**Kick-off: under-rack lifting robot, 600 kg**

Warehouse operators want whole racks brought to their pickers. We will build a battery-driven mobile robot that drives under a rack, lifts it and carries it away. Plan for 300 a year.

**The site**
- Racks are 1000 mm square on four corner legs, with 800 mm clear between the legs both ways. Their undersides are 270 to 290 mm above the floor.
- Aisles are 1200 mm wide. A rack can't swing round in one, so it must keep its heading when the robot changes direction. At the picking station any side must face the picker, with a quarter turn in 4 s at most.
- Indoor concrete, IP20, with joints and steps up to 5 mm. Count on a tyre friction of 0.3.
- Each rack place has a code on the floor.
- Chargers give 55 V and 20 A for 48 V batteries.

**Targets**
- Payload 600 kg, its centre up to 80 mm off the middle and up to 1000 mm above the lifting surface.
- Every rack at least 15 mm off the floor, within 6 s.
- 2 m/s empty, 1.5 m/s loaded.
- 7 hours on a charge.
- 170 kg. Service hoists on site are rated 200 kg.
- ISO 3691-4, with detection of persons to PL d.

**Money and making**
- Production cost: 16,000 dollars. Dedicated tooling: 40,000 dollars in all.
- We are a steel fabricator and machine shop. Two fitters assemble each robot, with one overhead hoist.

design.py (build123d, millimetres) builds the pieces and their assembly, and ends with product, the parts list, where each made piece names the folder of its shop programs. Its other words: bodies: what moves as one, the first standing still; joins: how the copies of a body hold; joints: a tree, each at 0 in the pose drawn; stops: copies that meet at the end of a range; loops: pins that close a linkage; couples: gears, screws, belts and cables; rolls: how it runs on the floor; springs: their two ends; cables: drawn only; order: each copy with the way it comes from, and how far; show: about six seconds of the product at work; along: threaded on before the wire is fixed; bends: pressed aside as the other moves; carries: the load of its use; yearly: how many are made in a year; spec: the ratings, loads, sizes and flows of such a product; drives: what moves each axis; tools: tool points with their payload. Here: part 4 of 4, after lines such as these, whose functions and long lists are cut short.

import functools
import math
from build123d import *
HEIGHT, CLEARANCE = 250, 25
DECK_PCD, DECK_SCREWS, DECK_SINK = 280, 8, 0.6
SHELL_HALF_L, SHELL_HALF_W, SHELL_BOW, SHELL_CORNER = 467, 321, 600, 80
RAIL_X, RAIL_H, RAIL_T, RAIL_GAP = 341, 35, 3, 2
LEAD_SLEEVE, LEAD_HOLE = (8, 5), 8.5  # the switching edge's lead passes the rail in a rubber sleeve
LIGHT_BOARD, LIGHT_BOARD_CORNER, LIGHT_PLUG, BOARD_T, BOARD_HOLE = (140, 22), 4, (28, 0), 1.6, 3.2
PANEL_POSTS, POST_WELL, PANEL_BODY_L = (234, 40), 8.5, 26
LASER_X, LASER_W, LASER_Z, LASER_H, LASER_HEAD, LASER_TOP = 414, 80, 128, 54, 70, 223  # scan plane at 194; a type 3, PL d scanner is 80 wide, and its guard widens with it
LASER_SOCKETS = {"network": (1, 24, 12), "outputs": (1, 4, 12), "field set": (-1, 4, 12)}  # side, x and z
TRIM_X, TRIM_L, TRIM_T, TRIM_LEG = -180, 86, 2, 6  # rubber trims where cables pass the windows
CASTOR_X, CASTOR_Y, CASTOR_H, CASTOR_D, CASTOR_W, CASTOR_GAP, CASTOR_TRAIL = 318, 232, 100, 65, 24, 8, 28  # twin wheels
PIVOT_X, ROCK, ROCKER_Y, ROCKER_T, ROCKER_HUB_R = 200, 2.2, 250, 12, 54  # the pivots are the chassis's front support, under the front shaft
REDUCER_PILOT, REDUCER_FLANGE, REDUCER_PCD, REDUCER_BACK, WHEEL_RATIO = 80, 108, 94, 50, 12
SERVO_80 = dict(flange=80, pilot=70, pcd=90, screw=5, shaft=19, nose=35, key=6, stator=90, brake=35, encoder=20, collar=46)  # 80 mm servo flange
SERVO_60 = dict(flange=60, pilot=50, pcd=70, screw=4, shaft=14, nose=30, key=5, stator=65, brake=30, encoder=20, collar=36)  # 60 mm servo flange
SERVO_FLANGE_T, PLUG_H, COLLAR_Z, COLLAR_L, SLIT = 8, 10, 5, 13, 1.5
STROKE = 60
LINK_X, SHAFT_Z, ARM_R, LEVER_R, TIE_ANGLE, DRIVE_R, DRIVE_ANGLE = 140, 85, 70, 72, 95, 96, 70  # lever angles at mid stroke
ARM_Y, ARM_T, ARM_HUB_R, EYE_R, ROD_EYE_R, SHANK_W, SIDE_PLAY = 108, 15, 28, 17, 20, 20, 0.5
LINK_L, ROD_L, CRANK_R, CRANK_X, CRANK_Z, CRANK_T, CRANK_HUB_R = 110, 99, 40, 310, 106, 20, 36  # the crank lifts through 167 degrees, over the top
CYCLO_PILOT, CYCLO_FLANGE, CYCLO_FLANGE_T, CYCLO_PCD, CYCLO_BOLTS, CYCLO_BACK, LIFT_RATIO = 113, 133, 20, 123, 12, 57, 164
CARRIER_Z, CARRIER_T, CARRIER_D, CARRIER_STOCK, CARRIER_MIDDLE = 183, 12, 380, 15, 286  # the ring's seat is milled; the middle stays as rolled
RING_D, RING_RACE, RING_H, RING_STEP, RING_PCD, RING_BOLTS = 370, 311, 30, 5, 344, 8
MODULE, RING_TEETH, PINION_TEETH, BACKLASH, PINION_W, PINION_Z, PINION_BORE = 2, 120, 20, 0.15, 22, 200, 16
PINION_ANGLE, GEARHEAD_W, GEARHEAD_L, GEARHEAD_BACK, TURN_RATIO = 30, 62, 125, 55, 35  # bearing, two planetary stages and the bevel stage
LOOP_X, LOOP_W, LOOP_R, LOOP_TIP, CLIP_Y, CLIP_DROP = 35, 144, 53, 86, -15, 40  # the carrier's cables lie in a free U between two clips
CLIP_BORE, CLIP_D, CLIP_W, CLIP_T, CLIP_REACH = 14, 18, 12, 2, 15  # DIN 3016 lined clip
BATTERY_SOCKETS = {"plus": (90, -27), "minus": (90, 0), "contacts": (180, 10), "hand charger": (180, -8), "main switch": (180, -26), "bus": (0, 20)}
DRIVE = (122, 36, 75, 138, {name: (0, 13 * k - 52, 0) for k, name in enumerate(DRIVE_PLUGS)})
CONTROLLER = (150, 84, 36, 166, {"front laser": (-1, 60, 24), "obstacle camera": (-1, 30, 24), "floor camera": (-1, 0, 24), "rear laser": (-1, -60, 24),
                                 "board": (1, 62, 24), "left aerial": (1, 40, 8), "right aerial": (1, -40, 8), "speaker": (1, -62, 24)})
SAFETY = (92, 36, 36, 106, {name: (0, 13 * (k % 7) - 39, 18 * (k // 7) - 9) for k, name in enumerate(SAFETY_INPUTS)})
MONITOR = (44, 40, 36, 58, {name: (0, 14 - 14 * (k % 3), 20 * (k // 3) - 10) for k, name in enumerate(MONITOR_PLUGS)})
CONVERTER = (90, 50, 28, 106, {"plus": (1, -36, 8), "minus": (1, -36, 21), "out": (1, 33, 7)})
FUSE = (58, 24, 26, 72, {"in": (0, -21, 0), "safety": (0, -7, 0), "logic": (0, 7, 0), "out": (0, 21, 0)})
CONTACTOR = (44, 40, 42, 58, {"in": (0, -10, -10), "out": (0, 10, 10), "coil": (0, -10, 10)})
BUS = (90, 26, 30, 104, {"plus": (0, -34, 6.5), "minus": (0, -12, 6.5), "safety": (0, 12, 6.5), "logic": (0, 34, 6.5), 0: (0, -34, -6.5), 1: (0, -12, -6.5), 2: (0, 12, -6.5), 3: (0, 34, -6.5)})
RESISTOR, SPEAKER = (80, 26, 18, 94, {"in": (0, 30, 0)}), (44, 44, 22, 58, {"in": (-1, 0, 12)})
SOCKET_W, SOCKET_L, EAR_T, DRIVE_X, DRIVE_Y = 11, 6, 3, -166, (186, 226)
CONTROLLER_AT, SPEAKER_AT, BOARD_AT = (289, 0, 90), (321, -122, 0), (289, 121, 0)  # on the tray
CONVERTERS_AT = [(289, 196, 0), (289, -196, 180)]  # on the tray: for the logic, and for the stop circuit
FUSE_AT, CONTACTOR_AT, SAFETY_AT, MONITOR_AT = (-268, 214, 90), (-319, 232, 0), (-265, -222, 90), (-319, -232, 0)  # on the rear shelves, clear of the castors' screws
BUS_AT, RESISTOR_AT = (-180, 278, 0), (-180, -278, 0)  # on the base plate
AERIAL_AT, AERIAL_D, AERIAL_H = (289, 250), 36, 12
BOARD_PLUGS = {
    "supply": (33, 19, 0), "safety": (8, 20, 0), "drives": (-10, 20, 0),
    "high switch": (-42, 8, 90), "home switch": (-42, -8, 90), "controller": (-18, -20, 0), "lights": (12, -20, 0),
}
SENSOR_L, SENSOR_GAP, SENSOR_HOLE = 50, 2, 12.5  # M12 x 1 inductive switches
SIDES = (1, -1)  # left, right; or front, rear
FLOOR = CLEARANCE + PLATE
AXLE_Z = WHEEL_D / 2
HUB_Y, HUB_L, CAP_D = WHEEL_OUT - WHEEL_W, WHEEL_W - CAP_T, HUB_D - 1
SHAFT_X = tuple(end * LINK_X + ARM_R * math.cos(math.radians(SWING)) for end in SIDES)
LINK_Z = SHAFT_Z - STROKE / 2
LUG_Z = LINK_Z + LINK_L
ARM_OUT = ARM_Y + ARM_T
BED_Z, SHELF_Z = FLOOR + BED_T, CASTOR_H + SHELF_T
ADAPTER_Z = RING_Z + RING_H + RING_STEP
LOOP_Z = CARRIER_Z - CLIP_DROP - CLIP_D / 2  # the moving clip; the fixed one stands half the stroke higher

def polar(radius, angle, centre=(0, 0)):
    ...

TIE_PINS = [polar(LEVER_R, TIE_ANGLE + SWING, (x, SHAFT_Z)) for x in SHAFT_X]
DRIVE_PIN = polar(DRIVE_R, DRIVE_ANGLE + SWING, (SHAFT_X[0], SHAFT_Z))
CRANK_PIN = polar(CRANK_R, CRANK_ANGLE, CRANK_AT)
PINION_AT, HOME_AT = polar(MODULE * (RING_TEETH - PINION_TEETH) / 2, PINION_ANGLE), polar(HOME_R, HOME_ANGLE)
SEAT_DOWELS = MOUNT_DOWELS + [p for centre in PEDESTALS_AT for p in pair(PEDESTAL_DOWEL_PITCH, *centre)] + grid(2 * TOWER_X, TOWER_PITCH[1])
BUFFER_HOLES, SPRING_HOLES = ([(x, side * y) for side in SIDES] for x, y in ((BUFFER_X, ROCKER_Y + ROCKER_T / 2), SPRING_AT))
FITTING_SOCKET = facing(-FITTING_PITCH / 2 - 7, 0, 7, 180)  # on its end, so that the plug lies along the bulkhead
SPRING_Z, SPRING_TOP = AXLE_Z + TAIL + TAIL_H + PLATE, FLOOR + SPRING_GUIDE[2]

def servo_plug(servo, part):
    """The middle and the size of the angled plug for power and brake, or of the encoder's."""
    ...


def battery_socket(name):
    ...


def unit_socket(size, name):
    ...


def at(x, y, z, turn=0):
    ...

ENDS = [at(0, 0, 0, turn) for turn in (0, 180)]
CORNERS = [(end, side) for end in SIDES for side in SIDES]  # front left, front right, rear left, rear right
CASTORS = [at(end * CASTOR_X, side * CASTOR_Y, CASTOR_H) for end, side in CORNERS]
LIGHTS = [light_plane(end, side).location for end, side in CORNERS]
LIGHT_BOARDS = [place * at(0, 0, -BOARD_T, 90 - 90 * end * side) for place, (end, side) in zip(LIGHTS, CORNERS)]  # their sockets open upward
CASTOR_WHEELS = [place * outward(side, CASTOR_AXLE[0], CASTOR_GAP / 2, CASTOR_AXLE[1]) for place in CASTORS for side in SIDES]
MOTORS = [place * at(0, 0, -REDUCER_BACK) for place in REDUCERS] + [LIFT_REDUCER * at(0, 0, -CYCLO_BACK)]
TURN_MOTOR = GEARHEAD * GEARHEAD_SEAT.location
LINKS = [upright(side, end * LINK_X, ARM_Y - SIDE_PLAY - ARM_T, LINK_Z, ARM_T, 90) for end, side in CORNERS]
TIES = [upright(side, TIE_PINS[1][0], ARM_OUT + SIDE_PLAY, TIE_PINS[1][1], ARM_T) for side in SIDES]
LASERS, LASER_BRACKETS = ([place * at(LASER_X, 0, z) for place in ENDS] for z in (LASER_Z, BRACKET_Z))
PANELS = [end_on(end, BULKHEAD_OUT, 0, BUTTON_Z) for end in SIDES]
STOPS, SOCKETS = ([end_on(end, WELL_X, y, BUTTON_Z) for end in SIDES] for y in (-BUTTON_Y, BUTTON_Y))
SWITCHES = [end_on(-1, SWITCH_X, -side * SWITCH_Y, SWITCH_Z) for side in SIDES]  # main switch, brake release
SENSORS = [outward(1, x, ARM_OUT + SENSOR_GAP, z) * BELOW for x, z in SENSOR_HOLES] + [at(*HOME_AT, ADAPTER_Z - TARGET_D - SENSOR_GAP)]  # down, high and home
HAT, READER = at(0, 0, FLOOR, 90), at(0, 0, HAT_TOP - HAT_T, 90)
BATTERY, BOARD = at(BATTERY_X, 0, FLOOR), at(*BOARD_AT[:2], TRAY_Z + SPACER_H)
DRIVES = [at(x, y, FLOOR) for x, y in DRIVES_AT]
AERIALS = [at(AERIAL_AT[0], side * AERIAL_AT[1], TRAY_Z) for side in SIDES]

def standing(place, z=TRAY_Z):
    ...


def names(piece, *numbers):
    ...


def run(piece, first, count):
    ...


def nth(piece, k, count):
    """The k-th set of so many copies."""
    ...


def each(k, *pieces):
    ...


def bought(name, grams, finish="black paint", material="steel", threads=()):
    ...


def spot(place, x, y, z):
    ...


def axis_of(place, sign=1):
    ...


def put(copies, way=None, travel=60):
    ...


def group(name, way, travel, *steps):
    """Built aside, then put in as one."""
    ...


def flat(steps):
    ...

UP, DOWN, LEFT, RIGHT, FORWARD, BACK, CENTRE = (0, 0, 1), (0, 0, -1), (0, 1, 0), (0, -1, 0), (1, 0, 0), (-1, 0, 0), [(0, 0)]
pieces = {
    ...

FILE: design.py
    "Bumper edge": bought("self-adhesive safety switching edge 27 x 8, make contact with an 8.2 kohm end resistor, cut to length, with a sleeved lead", 150, "#1f2022 rubber", "rubber"),
}

NAMES = ("left", "right")
CORNER_NAMES = [f"{end} {side}" for end in ("front", "rear") for side in NAMES]
MOTOR = ("Motor stator", "Motor brake", "Motor encoder")
ARMS = ["Lift arm-1", "Drive arm-1", "Lift arm-2", "Lift arm-3"]
BAR_COPIES = run("Lift link", 1, 4) + run("Tie rod", 1, 2)
BUSH_SEATS = ["Pedestal-1", "Reducer mount-1", "Pedestal-2", "Pedestal-3"]
BEDS = ["Front bed-1", "Rear bed-1"]

bodies = {"chassis": ["Base plate-1"]}
joints, loops, stops, couples, bends, springs, wheels = [], [], [], [], [], [], []


def hinge(name, on, moves, point, way=(0, 1, 0), **more):
    bodies[name] = moves
    joints.append({"name": name, "type": "hinge", "on": on, "moves": name, "at": list(point), "axis": list(way), **more})


def close(first, second, pin, y):
    loops.append({"between": [first, second], "at": [pin[0], y, pin[1]], "axis": [0, 1, 0]})

for k, side in enumerate(SIDES):
    rocker, wheel = f"{NAMES[k]} rocker", f"{NAMES[k]} wheel"
    hinge(rocker, "chassis", each(k, "Rocker plate", "Rocker boss", "Rocker shelf", "Spring seat", "Castor plate", "Wheel reducer", *MOTOR) + nth("Rocker bush", k, 2) + nth("Castor screw", k, 4) + nth("Reducer screw", k, 8) + nth("Motor screw", k, 4),
          (PIVOT_X, side * ROCKER_Y, AXLE_Z), range=[-ROCK, ROCK], holds_by="load")  # the floor holds it against its spring, under its wheel and its castor
    stops += [{"joint": rocker, "at": way * ROCK, "between": each(k, "Rocker plate", "Rocker stop")} for way in SIDES]
    bends.append(each(k, "Rocker buffer", "Rocker plate"))
    springs.append({"copy": f"Rocker spring-{k + 1}", "from": [rocker, [*SPRING_HOLES[k], SPRING_Z]], "to": ["chassis", [*SPRING_HOLES[k], SPRING_TOP]]})
    wheels.append([wheel, f"Tyre-{k + 1}"])
    hinge(wheel, rocker, each(k, "Wheel reducer output", "Wheel hub", "Tyre", "Hub cap") + nth("Hub screw", k, 6) + nth("Hub cap screw", k, 3), (0, side * HUB_Y, AXLE_Z))
    hinge(f"{NAMES[k]} rotor", rocker, each(k, "Motor rotor", "Wheel reducer input", "Collar screw"), spot(MOTORS[k], 0, 0, 0))
    couples.append({"follows": f"{NAMES[k]} rotor", "drive": wheel, "ratio": WHEEL_RATIO, "between": each(k, "Wheel reducer input", "Wheel reducer output"), "unit": True})
for k, corner in enumerate(CORNER_NAMES):
    hinge(f"{corner} swivel", f"{NAMES[k]} rocker" if k < 2 else "chassis", each(k, "Castor fork"), spot(CASTORS[k], 0, 0, 0), UP)
    for n, name in enumerate(NAMES, 2 * k):
        hinge(f"{corner} castor {name}", f"{corner} swivel", each(n, "Castor wheel"), spot(CASTOR_WHEELS[n], 0, 0, CASTOR_W / 2))
        wheels.append([f"{corner} castor {name}", f"Castor wheel-{n + 1}"])

bodies["carrier"] = (["Carrier-1", "Slewing outer ring-1", "Turn gearhead-1", "Turn stator-1", "Turn brake-1", "Turn encoder-1", "Inductive switch-2", "Switch nut-5", "Switch nut-6"] + names("Link pin", 2, 4, 6, 8)
                     + each(0, "Clip standoff", "Cable clip", "Standoff screw") + run("Carrier lug", 1, 4) + run("Lug dowel", 1, 4)
                     + [c for piece, count in (("Lug shim", 4), ("Lug screw", 8), ("Guide post", 2), ("Post screw", 2), ("Stop pad", 2), ("Stop washer", 2), ("Stop screw", 2), ("Ring screw", RING_BOLTS), ("Dowel", 2), ("Gearhead screw", 4), ("Turn motor screw", 4)) for c in run(piece, 1, count)])
joints.append({"name": "lift", "type": "slide", "on": "chassis", "moves": "carrier", "at": [0, 0, CARRIER_Z], "axis": list(UP), "range": [0, STROKE]})
stops += [{"joint": "lift", "at": 0, "between": ["Carrier-1", "Rest pad-1"]}, {"joint": "lift", "at": STROKE, "between": ["Stop pad-1", "Guide tower-1"]}]
for k, shaft in enumerate(("front shaft", "rear shaft")):
    hinge(shaft, "chassis", each(k, "Cross shaft") + ARMS[2 * k:2 * k + 2] + nth("Arm washer", k, 2) + nth("Arm screw", k, 2) + names("Link pin", 4 * k + 1, 4 * k + 3) + names("Tie pin", k + 1, k + 3) + each(0, "Rod pin", "Rod washer", "Rod circlip") * (k == 0), (SHAFT_X[k], 0, SHAFT_Z))
for k, (end, side) in enumerate(CORNERS):
    hinge(f"{CORNER_NAMES[k]} link", "front shaft" if end > 0 else "rear shaft", each(k, "Lift link") + nth("Link bush", k, 2), (end * LINK_X, side * (ARM_Y - ARM_T / 2), LINK_Z))
    close(f"{CORNER_NAMES[k]} link", "carrier", (end * LINK_X, LUG_Z), side * (ARM_Y - ARM_T / 2))
for k, side in enumerate(SIDES):
    hinge(f"{NAMES[k]} tie", "front shaft", each(k, "Tie rod") + nth("Link bush", 4 + k, 2), (TIE_PINS[0][0], side * (ARM_OUT + ARM_T / 2), TIE_PINS[0][1]))
    close(f"{NAMES[k]} tie", "rear shaft", TIE_PINS[1], side * (ARM_OUT + ARM_T / 2))
hinge("crank", "chassis", ["Crank-1", "Lift reducer output-1"] + each(1, "Rod pin", "Rod washer", "Rod circlip") + run("Crank screw", 1, 6), (CRANK_X, -ARM_Y, CRANK_Z))
hinge("rod", "crank", ["Connecting rod-1"] + run("Rod bush", 1, 2), (CRANK_PIN[0], -ARM_OUT - ARM_T / 2, CRANK_PIN[1]))
close("rod", "front shaft", DRIVE_PIN, -ARM_OUT - ARM_T / 2)
hinge("lift rotor", "chassis", ["Motor rotor-3", "Lift reducer input-1", "Collar screw-3"], spot(MOTORS[2], 0, 0, 0))
couples.append({"follows": "lift rotor", "drive": "crank", "ratio": LIFT_RATIO, "between": ["Lift reducer input-1", "Lift reducer output-1"], "unit": True})

hinge("deck", "carrier", ["Deck-1", "Deck adapter-1", "Slewing inner ring-1", "Home target-1", "Dowel-3", "Dowel-4"] + run("Deck screw", 1, DECK_SCREWS) + run("Adapter screw", 1, 4), (0, 0, ADAPTER_Z), UP)
hinge("pinion", "carrier", ["Pinion-1", "Turn gearhead output-1", "Pinion washer-1", "Pinion screw-1"], (*PINION_AT, PINION_Z), UP)
hinge("turn rotor", "carrier", ["Turn rotor-1", "Turn gearhead input-1", "Turn collar screw-1"], spot(TURN_MOTOR, 0, 0, 0))
couples += [{"follows": "pinion", "drive": "deck", "ratio": RING_TEETH / PINION_TEETH, "between": ["Pinion-1", "Slewing inner ring-1"]},
            {"follows": "turn rotor", "drive": "pinion", "ratio": TURN_RATIO, "between": ["Turn gearhead input-1", "Turn gearhead output-1"], "unit": True}]
for k, end in enumerate(("front", "rear")):
    bodies[f"{end} stop"] = each(k, "Stop button head")
    joints.append({"name": f"{end} stop", "type": "slide", "on": "chassis", "moves": f"{end} stop", "at": spot(STOPS[k], 0, 0, 0), "axis": axis_of(STOPS[k], -1), "range": [0, 4], "holds_by": each(k, "Stop button head", "Stop button body")})
    stops.append({"joint": f"{end} stop", "at": 4, "between": each(k, "Stop button head", "Stop button body")})

joins = [
    # MAG fillet welds; the long seams are stitched
    *[[c, "Base plate-1", "weld"] for piece, count in (("Long web", 2), ("Cross web", 1), ("Cross bar", 1), ("Bulkhead", 2), ("Gusset", 4), ("Shelf gusset", 2), ("Pivot cheek", 2), ("Rocker stop", 2), ("Skirt stop", 4)) for c in run(piece, 1, count)],
    *[[bed, c, "weld"] for bed in BEDS for c in ["Base plate-1"] + run("Long web", 1, 2)],
    *[[c, f"Long web-{k + 1}", "weld"] for k in (0, 1) for c in each(0, "Cross web", "Cross bar") + run("Bulkhead", 1, 2) + names("Gusset", k + 1, k + 3) + each(k, "Rear shelf", "Shelf gusset", "Rocker stop", "Pivot nut")],
    *[[*each(k, a, b), "weld"] for k in (0, 1) for a, b in (("Cable channel", "Pivot cheek"), ("Cable channel", "Rocker stop"), ("Rocker boss", "Rocker plate"), ("Rocker shelf", "Rocker plate"),
                                                                ("Spring seat", "Rocker plate"), ("Rear shelf", "Shelf gusset"), ("Rail foot", "Bumper rail"))],
    *[[f"Pivot cheek-{k + 1}", f"Gusset-{k + n}", "weld"] for k in (0, 1) for n in (1, 3)],
    # Bushes and dowels are drawn at the size of their H7 bores; as sold they are larger
    *[[bush, f"{housing}-{k + 1}", "press"] for k in (0, 1) for piece, housing in (("Rocker bush", "Rocker boss"), ("Post bush", "Guide tower")) for bush in nth(piece, k, 2)],
    *[[f"Shaft bush-{k + 1}", seat, "press"] for k, seat in enumerate(BUSH_SEATS)],
    *[[bush, "Connecting rod-1", "press"] for bush in run("Rod bush", 1, 2)],
    *[[f"Seat dowel-{k + 1}", BEDS[x < 0], "press"] for k, (x, y) in enumerate(SEAT_DOWELS)],
    ["Rod pin-1", "Drive arm-1", "press"], ["Rod pin-2", "Crank-1", "press"],
    *[[*each(k, "Lug dowel", "Carrier lug"), "press"] for k in range(4)],
    *[[bush, bar, "press"] for k, bar in enumerate(BAR_COPIES) for bush in nth("Link bush", k, 2)],
    *[[*each(k, "Tyre", "Wheel hub"), "press"] for k in (0, 1)],
    *[[dowel, seat, "press"] for k, seat in enumerate(("Slewing outer ring-1", "Slewing inner ring-1")) for dowel in nth("Dowel", k, 2)],
    # The reducers' input hubs clamp the keyed motor shafts
    *[[rotor, hub, "clamp"] for rotor, hub in zip(run("Motor rotor", 1, 3) + ["Turn rotor-1"], run("Wheel reducer input", 1, 2) + each(0, "Lift reducer input", "Turn gearhead input"))],
    *[[lens, "Shell-1", "glue"] for lens in run("Lens", 1, 4)],
    *[[*each(k, a, b), "glue"] for k in (0, 1) for a, b in (("Bumper edge", "Bumper rail"), ("Rest pad", "Guide tower"), ("Stop pad", "Stop washer"))],
    *[[*each(k, "Edge trim", "Long web"), "glue"] for k in (0, 1)],
    *[[aerial, "Control tray-1", "glue"] for aerial in run("Aerial", 1, 2)],
]


def rocker_steps(k, side):
    out, inward = (0, side, 0), (0, -side, 0)
    inner_bush, outer_bush = nth("Rocker bush", k, 2)
    return [
        *group(f"{NAMES[k]} rocker", out, 330,
               put(each(k, "Rocker plate")), put(each(k, "Rocker boss"), inward), put(each(k, "Rocker shelf"), DOWN, 90), put(each(k, "Spring seat"), UP), put(inner_bush, inward), put(outer_bush, out),
               put(each(k, "Wheel reducer", "Wheel reducer input", "Wheel reducer output"), inward, 130), put(nth("Reducer screw", k, 8), out),
               put(each(k, *MOTOR, "Motor rotor"), inward), put(nth("Motor screw", k, 4), inward, 180), put(each(k, "Collar screw"), FORWARD),
               group(f"{NAMES[k]} wheel", out, 60, put(each(k, "Wheel hub")), put(each(k, "Tyre"), out)),
               put(nth("Hub screw", k, 6), out), put(each(k, "Hub cap"), out), put(nth("Hub cap screw", k, 3), out)),
        put(each(k, "Rocker pin"), out, 180),
        *[put(each(k, piece), UP, 160) for piece in ("Spring guide", "Rocker spring", "Spring washer", "Spring screw")],
    ]


def bar_steps(k, place):
    return [put(BAR_COPIES[k]), put(nth("Link bush", k, 2), axis_of(place), 30)]


def rod_pin_steps(k, piece):
    return group(piece.lower(), RIGHT, 30, put(piece), put(each(k, "Rod pin"), LEFT, 45))


def shaft_end_steps(n):
    """Pedestal, arm and link at one end of a shaft."""
    out, inward = (0, SIDES[n % 2], 0), (0, -SIDES[n % 2], 0)
    if n == 1:
        seated = rod_pin_steps(0, ARMS[n])
    else:
        seated = group(f"pedestal {n + 1}", out, 60, put(BUSH_SEATS[n]), put(each(n, "Shaft bush"), out, 40)) + [put(ARMS[n], out, 30)]
    return [*seated, put(each(n, "Arm washer"), out, 20), put(each(n, "Arm screw"), out, 30),
            *group(f"link {n + 1}", inward, 40, bar_steps(n, LINKS[n]), put(each(n, "Carrier lug"), inward, 30), put(each(n, "Lug dowel"), UP, 20), put(f"Link pin-{2 * n + 2}", out, 40)),
            put(f"Link pin-{2 * n + 1}", inward, 40)]


def end_steps(k, end):
    out, inward = (end, 0, 0), (-end, 0, 0)
    fitting = each(0, "Charging socket", "Socket insert", "Socket cap") if end > 0 else each(0, "Start button", "Start button face")
    return [
        # The scanner is first tried in place, the robot on a level floor; its beam is gauged at the far corners of the longest field, and its shims are picked to suit
        *group(f"laser {k + 1}", out, 100, put(each(k, "Laser bracket")), put(nth("Laser shim", k, 4), UP, 20), put(each(k, "Laser scanner"), UP), put(nth("Laser screw", k, 4), DOWN, 40),
               put(each(k, "Laser guard"), out, 70), *[put(screw, (0, end * side, 0), 30) for screw, side in zip(nth("Guard screw", k, 2), SIDES)]),
        put(nth("Bracket screw", k, 2), out, 80),
        put(["Obstacle camera-1"] if end > 0 else each(0, "Charging block", "Plus contact", "Minus contact"), out, 80), put(nth("Fitting screw", k, 2), out, 80),
        *group(f"panel {k + 1}", out, 80, put(each(k, "End panel")), put(each(k, "Stop button body", "Stop button head"), out), put(each(k, "Stop button nut"), inward),
               put(fitting, out), put(each(k, "Panel nut"), inward)),
        put(nth("Panel screw", k, 4), out, 80),
        *group(f"bumper {k + 1}", out, 150, put(each(k, "Rail foot")), put(each(k, "Bumper rail"), UP), put(each(k, "Bumper edge"), out, 130)),
        put(nth("Foot screw", k, 4), UP, 220),
    ]


# Every screw that goes into metal takes medium thread locker. The lift goes in, and is screwed down, from above; only the posts' stops come from below.
# Four long M8 eye bolts in place of every second deck screw hoist the finished robot.
# With deck and shell off, a rocker leaves sideways with its drive and leads, after its castor, spring screw and pin; the lift stays in.
# The lift motor backs 36 into the left web's window, and is lifted out nose first once the tray is off.
# Cables have no steps of their own: the comments between the steps say when each is plugged and tied
order = flat([
    put("Base plate-1"), put(run("Long web", 1, 2), UP), *[put(each(k, "Pivot nut"), (0, side, 0)) for k, side in enumerate(SIDES)],
    put(each(0, "Cross web", "Cross bar") + BEDS, UP, 160), put(run("Gusset", 1, 4) + run("Shelf gusset", 1, 2) + run("Rocker stop", 1, 2), UP, 160), put(run("Pivot cheek", 1, 2), UP, 160),
    put(run("Rear shelf", 1, 2), UP, 90), put(run("Bulkhead", 1, 2), UP, 160), put(run("Cable channel", 1, 2) + run("Skirt stop", 1, 4), UP, 200),
    *[{"put": each(k, "Edge trim"), "path": [[0, 0, -2 * TRIM_LEG], [0, side * 200, 0]]} for k, side in enumerate(SIDES)],
    put(each(0, "Down switch", "Inductive switch"), RIGHT), put(run("Switch nut", 1, 2), RIGHT), {"put": ["Switch nut-3"], "path": [[0, 20, 0], [-30, 0, 0], [0, 0, 160]]}, {"put": ["Switch nut-4"], "path": [[0, 20, 0], [0, 0, 160]]},
    put(run("Rocker buffer", 1, 2) + run("Seat dowel", 1, len(SEAT_DOWELS)), UP, 160),
    # Each wheel motor gets its two leads on the bench; their far ends plug into its drive, in the open side bay
    *[rocker_steps(k, side) for k, side in enumerate(SIDES)],
    *[put(each(k, "Castor plate", "Castor fork") + nth("Castor wheel", k, 2), DOWN, 110) for k in range(4)], put(run("Castor screw", 1, 8) + run("Rear castor screw", 1, 8), UP, 100),
    put(run("Servo drive", 1, 4) + each(0, "Bus block", "Brake resistor", "Main fuse", "Contactor", "Safety controller", "Speed monitor"), UP, 160), put(run("Drive screw", 1, 20), UP, 160),
    group("reader", UP, 160, put("Reader bracket-1"), put("Floor camera-1", DOWN), put(run("Reader screw", 1, 2), UP)), put(run("Reader screw", 3, 2), UP, 160),
    *[group(f"tower {k + 1}", UP, 160, put(each(k, "Guide tower")), put(f"Post bush-{2 * k + 1}", DOWN, 120), put(f"Post bush-{2 * k + 2}", UP), put(each(k, "Rest pad"), UP)) for k in (0, 1)],
    put(run("Tower screw", 1, 8), UP, 160),
    group("rear shaft", UP, 160, put("Cross shaft-2"), shaft_end_steps(2), shaft_end_steps(3),
          *[group(f"tie rod {k + 1}", (0, side, 0), 40, bar_steps(4 + k, TIES[k])) + [put(f"Tie pin-{2 * k + 2}", (0, side, 0), 40)] for k, side in enumerate(SIDES)]),
    put(run("Pedestal screw", 5, 4), UP, 160), put("Loop bracket-1", FORWARD), put(run("Loop screw", 1, 2), FORWARD, 80),
    group("lift drive", UP, 200,
          put("Reducer mount-1"), put("Shaft bush-2", RIGHT, 40), put(each(0, "Lift reducer", "Lift reducer input", "Lift reducer output"), LEFT), put(run("Mount screw", 1, CYCLO_BOLTS), LEFT, 80),
          put(each(2, *MOTOR, "Motor rotor"), LEFT), put(nth("Motor screw", 2, 4), LEFT, 180), put("Collar screw-3", BACK, 80), rod_pin_steps(1, "Crank-1"), put(run("Crank screw", 1, 6), RIGHT),
          put("Cross shaft-1", LEFT, 60), shaft_end_steps(0), shaft_end_steps(1),
          group("connecting rod", RIGHT, 40, put("Connecting rod-1"), put(run("Rod bush", 1, 2), RIGHT, 30)), put(run("Rod washer", 1, 2), RIGHT, 20), put(run("Rod circlip", 1, 2), RIGHT, 20)),
    put(run("Pedestal screw", 1, 4) + run("Toe screw", 1, 2), UP, 160), put("Tie pin-1", LEFT, 40), put("Tie pin-3", RIGHT, 40),
    # The floor camera and the lift motor are plugged now, and every cable that lies between the webs is laid and tied while the bay is open
    # Four 6 mm setting pins, pushed in from the sides, hold links and lugs upright. The posts lead the carrier down onto the lugs' dowels, and the pins are drawn
    group("carrier", UP, 160,
          put("Carrier-1"), put(run("Guide post", 1, 2), DOWN), put(run("Post screw", 1, 2), UP),
          group("turn drive", DOWN, 60, put(each(0, "Turn gearhead", "Turn gearhead input", "Turn gearhead output")),
                put(each(0, "Turn stator", "Turn rotor", "Turn brake", "Turn encoder"), RIGHT), put(run("Turn motor screw", 1, 4), RIGHT, 140), put("Turn collar screw-1", UP)),
          put(run("Gearhead screw", 1, 4), UP), put("Pinion-1", UP), put("Pinion washer-1", UP), put("Pinion screw-1", UP), put("Inductive switch-2", UP), put("Switch nut-5", UP), put("Switch nut-6", DOWN, 16),
          # The deck motor and the home switch get their leads on the bench, and the moving clip closes on them
          put("Clip standoff-1", DOWN), put("Cable clip-1", DOWN), put("Standoff screw-1", DOWN)),
    # The carrier lies on its rest pads; the gap over each lug is gauged, and its shim slid in
    *[put(nth("Lug shim", k, 2), (end, 0, 0), 40) for k, end in enumerate(SIDES)], put(run("Lug screw", 1, 8), UP),
    *[group(f"post stop {k + 1}", DOWN, 60, put(each(k, "Stop washer")), put(each(k, "Stop pad"), UP, 20)) for k in (0, 1)], put(run("Stop screw", 1, 2), DOWN),
    # Through the carrier's window, the loop is laid and the fixed clip closes on it
    put("Cable clip-2", UP, 80), put("Clip screw-1", UP, 80),
    # The outer ring takes its dowels on the bench, backed on its own face
    group("slewing ring", UP, 60, put(["Slewing outer ring-1", "Slewing inner ring-1"]), put(run("Dowel", 1, 2), DOWN)), put(run("Ring screw", 1, RING_BOLTS), UP), put(run("Dowel", 3, 2), UP),
    group("adapter", UP, 40, put("Deck adapter-1"), put("Home target-1", DOWN)), put(run("Adapter screw", 1, 4), UP),
    *[end_steps(k, end) for k, end in enumerate(SIDES)],
    *[group(f"switch {k + 1}", BACK, 60, put(each(k, "Switch bracket")), put(each(0, *unit), BACK), put(f"Panel nut-{k + 3}", FORWARD, 30))
      for k, unit in enumerate((("Main switch", "Main switch barrel"), ("Release button", "Release button face")))], put(run("Switch screw", 1, 4), BACK),
    group("battery", UP, 220, put("Battery-1"), put("Battery strap-1", FORWARD), put("Battery strap-2", BACK), put(run("Battery screw", 1, 4), UP)),
    group("control tray", UP, 70, put("Control tray-1"), put(each(0, "Controller", "Speaker") + run("Converter", 1, 2) + run("Aerial", 1, 2) + run("Board spacer", 1, 4), UP), put(run("Tray screw", 1, 8), UP),
          put("Interface board-1", UP), put(run("Board screw", 1, 4), UP)),
    put(run("Shell standoff", 1, 8), UP, 80),
    # The rest of the harness is plugged in the side bays, at both ends and on the tray; the lights' plug follows through the hand hole
    group("shell", UP, 230, put("Shell-1"),
          *[group(f"light {k + 1}", axis_of(LIGHTS[k], -1), 60, put(each(k, "Lens")), put(each(k, "Light board"), axis_of(LIGHTS[k], -1), 20), put(nth("Light screw", k, 2), axis_of(LIGHTS[k], -1), 20)) for k in range(4)]),
    put(run("Shell washer", 1, 8), UP, 20), put(run("Shell screw", 1, 8), UP, 30), put("Blind grommet-1", UP, 20), put("Deck-1", UP), put(run("Deck screw", 1, DECK_SCREWS), UP),
])

# ======== Harness

BEND = 3.5  # bend radius in diameters
POWER, PLUS, MINUS, SIGNAL, NETWORK, SAFE = "#d9701a rubber", "red rubber", "black rubber", "grey rubber", "#2f7d4a rubber", "yellow rubber"


def outlet(place, point=(0, 0, SOCKET_L), way=UP, body="chassis"):
    """Where a cable leaves its socket, and which way."""
    start = (place * at(*point)).position
    return body, start, (place * at(*(Vector(point) + Vector(way)))).position - start


def sockets_of(unit, place):
    return {name: outlet(place * unit_socket(unit, name)) for name in unit[4]}


controller, converter, safety_converter, speaker = (sockets_of(unit, standing(place)) for unit, place in zip((CONTROLLER, CONVERTER, CONVERTER, SPEAKER), (CONTROLLER_AT, *CONVERTERS_AT, SPEAKER_AT)))
fuse, contactor, safety, monitor = (sockets_of(unit, standing(place, SHELF_Z)) for unit, place in ((FUSE, FUSE_AT), (CONTACTOR, CONTACTOR_AT), (SAFETY, SAFETY_AT), (MONITOR, MONITOR_AT)))
bus, resistor = (sockets_of(unit, standing(place, FLOOR)) for unit, place in ((BUS, BUS_AT), (RESISTOR, RESISTOR_AT)))
left_drive, lift_drive, right_drive, deck_drive = (sockets_of(DRIVE, place) for place in DRIVES)
battery = {name: outlet(BATTERY * battery_socket(name)) for name in BATTERY_SOCKETS}
board = {name: outlet(BOARD, (x, y, BOARD_T)) for name, (x, y, turn) in BOARD_PLUGS.items()}


def motor(k, part, way):
    """Left wheel, right wheel, lift, deck."""
    middle, size = servo_plug(SERVO_80 if k < 3 else SERVO_60, part)
    return outlet((*MOTORS, TURN_MOTOR)[k], [m + w * s / 2 for m, w, s in zip(middle, way, size)], way, ("left rocker", "right rocker", "chassis", "carrier")[k])


def switch(k):
    return outlet(SENSORS[k], (0, 0, -SENSOR_L), DOWN, "carrier" if k == 2 else "chassis")


def laser(k, name):
    side, x, z = LASER_SOCKETS[name]
    return outlet(LASERS[k], (x, side * (LASER_W / 2 + PLUG_H), z), (0, side, 0))


def panel_body(place, thread, way):
    return outlet(place, (way * (thread / 2 - 1), 0, 5 - PANEL_BODY_L), (way, 0, 0))


def bumper(k):
    return outlet(ENDS[k], (SHELL_HALF_L - LEAD_SLEEVE[1], 0, FLOOR + RAIL_H / 2), BACK)


def light(k, end):
    return outlet(LIGHT_BOARDS[k], (end * LIGHT_PLUG[0], LIGHT_PLUG[1], -3), LEFT)


def aerial(k):
    return outlet(AERIALS[k], (-AERIAL_D / 2, 0, AERIAL_H / 2), BACK)


def rounded(body, corners, radius):
    """Points and directions along straight legs whose corners are rounded."""
    ways = [(b - a).normalized() for a, b in zip(corners, corners[1:])]
    points = [(corners[0], ways[0])]
    for corner, before, after in zip(corners[1:], ways, ways[1:]):
        half = math.radians(before.get_angle(after)) / 2
        reach, middle = radius * math.tan(half), corner + (after - before).normalized() * radius * (1 / math.cos(half) - 1)
        points += [(corner - before * reach, before), (middle, (before + after).normalized()), (corner + after * reach, after)]
    points.append((corners[-1], ways[-1]))
    kept = [p for k, p in enumerate(points) if k in (0, len(points) - 1) or min((p[0] - points[k - 1][0]).length, (p[0] - corners[-1]).length) > 1]
    return [[body, [round(v, 2) for v in point], [round(v, 4) for v in way]] for point, way in kept]


def walk(start, end, legs):
    """Each leg runs to a new x, y or z; a bare letter is the end's."""
    here, there, corners = dict(zip("xyz", start)), dict(zip("xyz", end)), [start]
    for leg in legs.split():
        here.update({move[0]: float(move[1:] or there[move]) for move in leg.split(",")})
        corners.append(Vector(*here.values()))
    return corners


def cable(d, finish, start, end, legs):
    """At a bar it hangs free, from a rocker to the chassis."""
    first, _, second = legs.partition("|")
    corners = walk(start[1], end[1], first)
    through = rounded(start[0], corners, BEND * d)
    if second:
        through += rounded(end[0], walk(corners[-1], end[1], second)[1:], BEND * d)
    return {"d": d, "finish": finish, "through": through}


def loop_cable(d, finish, start, end, lay, before, after):
    """From the carrier through the moving clip, free round the U, and on through the fixed clip; lay is its place in the bundle, outward and upward."""
    radius, centre, level = LOOP_R + lay[0], (LOOP_X - LOOP_W + LOOP_R, LOOP_TIP - LOOP_R), LOOP_Z + STROKE / 2 + lay[1]
    moving, fixed = Vector(LOOP_X + lay[0], CLIP_Y + CLIP_W / 2, level - STROKE / 2), Vector(centre[0] - radius, CLIP_Y + CLIP_W / 2, level)
    bow = [["chassis", [round(v, 2) for v in (*polar(radius, angle, centre), level)], [round(v, 4) for v in (*polar(1, angle + 90), 0)]] for angle in range(90, 181, 15)]
    through = rounded("carrier", walk(start[1], moving, before), BEND * d) + bow + rounded("chassis", walk(fixed, end[1], after), BEND * d)
    return {"d": d, "finish": finish, "through": through}

# Supply rails
#   48 V (40 to 55), 60 A: battery plus > main fuse > contactor > bus block; battery minus > bus block. 10 mm2 cores.
#   48 V, 20 A each: bus block > a 25 A fuse > 2 x 2.5 mm2 > each of the four servo drives.
#   48 V, 2 x 3 A: the fuse block's two 5 A fuses and the bus block's minus > the two converters. They stay live when the contactor is open.
#   Logic 24 V, 1.8 A: converter 1 > interface board > controller and cameras 0.9 A (fuse 1.5 A), drives' logic 0.6 A (1 A), lights 0.3 A (0.5 A), high and home switch (0.25 A each).
#   Safety 24 V, 2.7 A: converter 2 > safety controller > its short-circuit-proof outputs > speed monitor, scanners, down switch, contactor and the four brakes. Nothing else hangs on it.
#   Charging, 55 V, 20 A: rear contacts and front socket > 2 x 2.5 mm2 > the battery's charging sockets, which are dead until its protection board finds a charger.
#   On and off: the main switch > the battery's own isolating contactor. When it is off, every rail is dead.
# Motors, 20 A and 60 A peak on 2.5 mm2 (deck 6 A and 18 A on 0.75): three phases and the 24 V brake pair in the orange cable, the encoder in the grey one
#   Left wheel > drive 1, lift > drive 2, right wheel > drive 3, deck > drive 4, whose chopper feeds the brake resistor.
#   CAN and the logic's 24 V: interface board > drives 4, 3, 1, 2 > battery. CAN alone, for status: interface board > safety controller.
#   The deck motor's two cables and the home switch's are drag-chain cables. Between their clips they lie in a free U, 30 above or below level, bent to 7.5 diameters or more.
# Stop circuit, in yellow cables
#   Safety controller, inputs, each tested by itself: two stop buttons and the two scanners' outputs (two channels each), two switching edges (8.2 kohm), start and release buttons,
#     the contactor's mirror contact, the speed monitor. Outputs: the contactor's coil; to the wheel drives, and apart from them to the lift and deck drives, two channels of safe torque off and the brakes' 24 V.
#   Speed monitor: both wheels' encoders, wired through their drives, and the down switch > the four field-set inputs of each scanner, in two complementary pairs. The navigation controller can't choose a field.
#     It trips over 2 m/s with the lift down, over 1.5 m/s with it raised, and over 0.3 m/s in reverse.
#   Persons are detected to PL d, as ISO 3691-4 asks: the type 3 scanners, and the speed monitor and down switch that pick their fields, are each PL d.
#   Field in the direction of travel, past the bumper, and the run to a stop, with 0.15 s of response:
#     to 0.05 m/s, for docking   none, the edges stop it   0.01 m
#     to 0.3 m/s, and turning    0.3 m                     0.11 m at 0.65 m/s2
#     to 0.8 m/s                 0.8 m                     0.61 m at 0.65 m/s2
#     to 1.5 m/s, raised         2.3 m                     1.96 m at 0.65 m/s2, on a friction of 0.27 with the load 80 behind the middle
#     to 2 m/s, down             2.3 m                     1.73 m at 1.4 m/s2, on a friction of 0.27
#   At a stop the drives brake under power. Torque and brake supply are cut at standstill, after 2.8 s at most, and at once if the speed doesn't fall along its ramp.
#   After a scanner's stop the robot sounds and goes on by itself, 2 s after the field is clear. A stop button, an edge or a trip of the monitor also opens the contactor, and needs the start button;
#     no field is set while the robot stands, so the button can be reached. The release button keeps all torque off and opens the wheels' brakes alone, so that the robot can be pushed away.
#   The scanners look ahead and behind, not along the flanks. The gap under the deck closes from 66 to 6 and has no guard: the lift runs slowly, with the speaker sounding.
# Sensors: both laser scanners and both cameras > the controller's Ethernet ports (green cables), which also carry the cameras' 24 V.
#   The lift's high switch and the deck's home switch > interface board > the controller's inputs. It reads the down switch from the safety controller.
# Outputs: controller > Q1 (green) and Q2 (amber) on the interface board > the four light boards in a chain; controller > speaker and two aerials. There is no fan.
#   The lights' chain is clipped under the shell's top and comes off with it; its one plug on the interface board lies under the hand hole.
# The long runs lie in the two channels or along the webs. They and the fixed ends of the rockers' loops are tied to the holes there; ties and plugs aren't drawn
cables = [
    # Battery, fuse, contactor, bus and main switch
    cable(7, PLUS, battery["plus"], fuse["in"], "y z"),
    cable(7, PLUS, fuse["out"], contactor["in"], "z206 x z"),
    cable(7, PLUS, contactor["out"], bus["plus"], "z200 x,y z"),
    cable(7, MINUS, battery["minus"], bus["minus"], "y212 x y z"),
    cable(4, SIGNAL, panel_body(SWITCHES[0], 22, 1), battery["main switch"], "y76 z166 x-380,z z222 y z x"),
    # Motors with their brakes, and encoders
    cable(9, POWER, motor(0, "brake", UP), left_drive["motor"], "y180 z110 | x-10,y186,z168 x z"),
    cable(5, SIGNAL, motor(0, "encoder", UP), left_drive["encoder"], "y168 z110 | x-10,y170,z154 x-88 y236 x y z"),
    cable(9, POWER, motor(1, "brake", UP), right_drive["motor"], "y-180 z118 | x-14,y-186,z174 x z"),
    cable(5, SIGNAL, motor(1, "encoder", UP), right_drive["encoder"], "y-122 x56,y-142 y-170 z116 | x-10,y-170,z154 x-40 y-206 x-107 x,y z"),
    cable(9, POWER, motor(2, "brake", DOWN), lift_drive["motor"], "y x212,z146 z192 x z"),
    cable(5, SIGNAL, motor(2, "encoder", DOWN), lift_drive["encoder"], "y168 z158 x200 z202 y x-148 z162 x,z146 z"),
    loop_cable(7, POWER, motor(3, "brake", UP), deck_drive["motor"], (2, -2), "y-50 x,z y", "y-40 x-180 y-76 y-98,z140 y-176 y-192,z150 y x z"),
    loop_cable(5, SIGNAL, motor(3, "encoder", UP), deck_drive["encoder"], (-4, 0), "y-68 x,z y", "y-52 x-170 y-78 y-102,z140 y-184 x y z"),
    # Supply of the drives, brake resistor and CAN
    cable(8, MINUS, bus[0], right_drive["supply"], "z142 x-288 y168 x-196 y-146 x,y z"),
    cable(8, MINUS, bus[1], deck_drive["supply"], "z130 y-160 x-104 y-204 y,z154 z198 x-192 x,z174 z"),
    cable(8, MINUS, bus[2], lift_drive["supply"], "z164 x,y z"),
    cable(8, MINUS, bus[3], left_drive["supply"], "z180 x,y z"),
    cable(5, MINUS, deck_drive["resistor"], resistor["in"], "z150 x,y z"),
    cable(5, SIGNAL, board["drives"], deck_drive["bus in"], "z210 x236 y-164 y-184,z190 y-212 x-112 x-128,y x z"),
    cable(5, SIGNAL, deck_drive["bus out"], right_drive["bus in"], "z132 x,y z"),
    cable(5, SIGNAL, right_drive["bus out"], left_drive["bus in"], "z182 y-156 x-192,y-128 y-88 y-64,z158 y104 x,y120 y136 y152,z142 y z"),
    cable(5, SIGNAL, left_drive["bus out"], lift_drive["bus in"], "z150 x,y z"),
    cable(5, SIGNAL, lift_drive["bus out"], battery["bus"], "z y124 x-184,y x"),
    # Charging
    cable(8, POWER, outlet(PANELS[1] * FITTING_SOCKET), battery["contacts"], "y168 z150 x-310 z214 y48 y24,z y-20 x-366 y x"),
    cable(8, POWER, panel_body(SOCKETS[0], 22, 1), battery["hand charger"], "y168 x344 z170 x236 x204,y200 x-96 x-120,y176 x-296 x-316,z x-348 x-384,y140 y x"),
    # 24 V
    cable(3, PLUS, fuse["logic"], converter["plus"], "z158 x-120 z y244 x y"),
    cable(3, MINUS, bus["logic"], converter["minus"], "z y256 x y"),
    cable(5, MINUS, converter["out"], board["supply"], "y264 x360 y232 y216,z170 y184 z222 x y z"),
    cable(3, PLUS, fuse["safety"], safety_converter["plus"], "z158 x-132 x-108,z182 x204 y184 x228,y160 y-92 x z210 y-240 z y"),
    cable(3, MINUS, bus["safety"], safety_converter["minus"], "z194 y236 x352 y-212 y-220,z y-240 x y"),
    cable(5, MINUS, safety_converter["out"], safety["supply"], "y-248 x208 x196,y-240 x-104 x-128,y x z"),
    cable(6, SIGNAL, board["controller"], controller["board"], "z222 x204 y,z x"),
    cable(5, SIGNAL, board["safety"], safety["board"], "z222 y100 x268,y68 y-208 x236 x208,z194 x y z"),
    # Stop circuit
    cable(4, SAFE, panel_body(STOPS[0], 16, -1), safety["front stop"], "y-172 x360 z194 y x z"),
    cable(4, SAFE, bumper(0), safety["front edge"], "x404 y-156 z166 y-208 x224 x208,z182 x-216 x-232,y x z"),
    cable(4, SAFE, laser(0, "outputs"), safety["front laser"], "y64 x384 z110 y-108 x380,y-140,z166 y-164 x208 z198 y-204 x z174 y,z166 z"),
    cable(4, SAFE, panel_body(STOPS[1], 16, -1), safety["rear stop"], "y104 z118 y-172 x z178 y z"),
    cable(4, SAFE, bumper(1), safety["rear edge"], "x-404 y-104 z158 y x-308 x-296,z170 x z"),
    cable(4, SAFE, laser(1, "outputs"), safety["rear laser"], "y-56 x-392,y-84 y x-344 z178 x z"),
    cable(4, SAFE, panel_body(SOCKETS[1], 22, 1), safety["start"], "y-168 x-360 y-204 z178 x-316 x-296,y x z"),
    cable(4, SAFE, panel_body(SWITCHES[1], 22, -1), safety["release"], "y-128 x-428,y-100 y-76 x-396 y-164 x-244 y z174 x z"),
    cable(4, SAFE, safety["contactor"], contactor["coil"], "z176 x-336 z122 x-428 y176 x-360 y z174 x z"),
    cable(5, SAFE, safety["wheel drives"], right_drive["safe in"], "z180 x,y z"),
    cable(5, SAFE, right_drive["safe out"], left_drive["safe in"], "z142 y-160 x-188,y-152 y132 x-164,y156 y x z"),
    cable(5, SAFE, safety["lift drives"], deck_drive["safe in"], "z172 x,y z"),
    cable(5, SAFE, deck_drive["safe out"], lift_drive["safe in"], "z146 y-188 x-184,y-176 y-136 y-128,z150 y-112 x-188,y-104 y144 y152,z146 y176 x,y196 y z"),
    # Speed, load and field sets
    cable(4, SAFE, monitor["safety"], safety["monitor"], "z170 x,y z"),
    cable(4, SAFE, left_drive["speed"], monitor["left wheel"], "z142 y144 z178 x-196 y-76 y-88,z186 y-164 x y z"),
    cable(4, SAFE, right_drive["speed"], monitor["right wheel"], "z130 y z170 x z"),
    cable(3.5, SAFE, switch(0), monitor["down switch"], "y188 z82 x188,z90 z210 x228 y-156 y-180,z186 y-204 x-248 x-268,y x z"),
    cable(4, SAFE, laser(0, "field set"), monitor["front field set"], "y-164 x212 y z198 x z"),
    cable(4, SAFE, laser(1, "field set"), monitor["rear field set"], "y68 z110 y-56 x-412,y-64 y-104 y-124,z130 y-172 x z186 y z"),
    # Sensors
    cable(5, NETWORK, laser(0, "network"), controller["front laser"], "y100 x396 y z x"),
    cable(5, NETWORK, laser(1, "network"), controller["rear laser"], "y-76 y-104,z166 y-132 x-408,y-164 x-128 x-108,z146 x396 y z182 x376,z x"),
    cable(5, NETWORK, outlet(PANELS[0] * FITTING_SOCKET), controller["obstacle camera"], "y-96 z126 x388,z146 z y-56 x370,y-30 y x"),
    cable(4.5, NETWORK, outlet(READER), controller["floor camera"], "z122 x-32 y144 x-96 y212 z194 x216 y z162 x360 z x"),
    cable(3.5, SIGNAL, switch(1), board["high switch"], "y204 x208 z218 y x z"),
    loop_cable(3.5, SIGNAL, switch(2), board["home switch"], (0, 4.5), "z y", "y-28 x-194 y136 y156,z186 y204 x208 y156 y140,z202 y x z"),
    # Lights, speaker and aerials
    cable(3.5, SIGNAL, board["lights"], light(1, -1), "z225 y x362 z150 x,z139 z"),
    cable(3.5, SIGNAL, light(1, 1), light(0, -1), "z165 x370 z227 y z165 x z"),
    cable(3.5, SIGNAL, light(0, 1), light(2, -1), "z139 x362,z150 z228 x-362 z150 x,z139 z"),
    cable(3.5, SIGNAL, light(2, 1), light(3, -1), "z165 x-370 z227 y z165 x z"),
    cable(3.5, MINUS, speaker["in"], controller["speaker"], "y-164 x292 y-92 x268 x256,z x228 y x"),
    cable(3, MINUS, aerial(0), controller["left aerial"], "x252 y276 x216 y250 y240,z178 y164 y152,z y x"),
    cable(3, MINUS, aerial(1), controller["right aerial"], "x252 z210 y-80 z x228 y x"),
]

PAYLOAD_KG = 600  # with its centre within 80 of the deck's middle and up to 1000 above it: all ten wheels then stay down in every stop
product = {
    "name": "Warehouse lifting mobile robot, 600 kg",
    "yearly": 300,
    "pieces": pieces, "bodies": bodies, "joins": joins, "joints": joints, "loops": loops, "stops": stops, "couples": couples, "bends": bends, "springs": springs, "cables": cables, "order": order,
    "drives": [
        # Empty, it ramps at 1.4 m/s2. With the lift raised it ramps at 0.5 and stops at 0.65, and the drives cap the braking torque at 21 N m: 0.67 m/s2 at full load; the brakes alone give 1.0
        *[{"joint": f"{NAMES[k]} wheel", "by": each(k, "Motor stator", "Motor rotor"), "rated": 27, "peak": 60, "speed": 1430, "brake": True} for k in (0, 1)],
        # The motor turns the crank; this is the force that crank and links give the carrier at the hardest point of the stroke
        {"joint": "lift", "by": ["Motor stator-3", "Motor rotor-3"], "rated": 7000, "peak": 14000, "speed": 15, "brake": True},
        {"joint": "deck", "by": ["Turn stator-1", "Turn rotor-1"], "rated": 110, "peak": 240, "speed": 60, "brake": True},
    ],
    "tools": [{"on": "Deck-1", "at": [0, 0, HEIGHT], "payload_kg": PAYLOAD_KG}],
    "rolls": {"along": [1, 0, 0], "wheels": wheels},
    "carries": [{"on": ["Deck-1"], "newtons": 9.81 * PAYLOAD_KG}],
    "show": [
        {"light": True, "seconds": 0.3}, {"move": {"roll": 450}, "seconds": 1.3}, {"move": {"lift": STROKE}, "seconds": 1.3}, {"move": {"deck": 180}, "seconds": 1.8},
        {"move": {"roll": 0}, "seconds": 1.3}, {"move": {"lift": 0}, "seconds": 1},
    ],
    "spec": {"size": [950, 650, HEIGHT], "grams": 170000, "volts": 48, "run_hours": 7, "ip": 20},
}
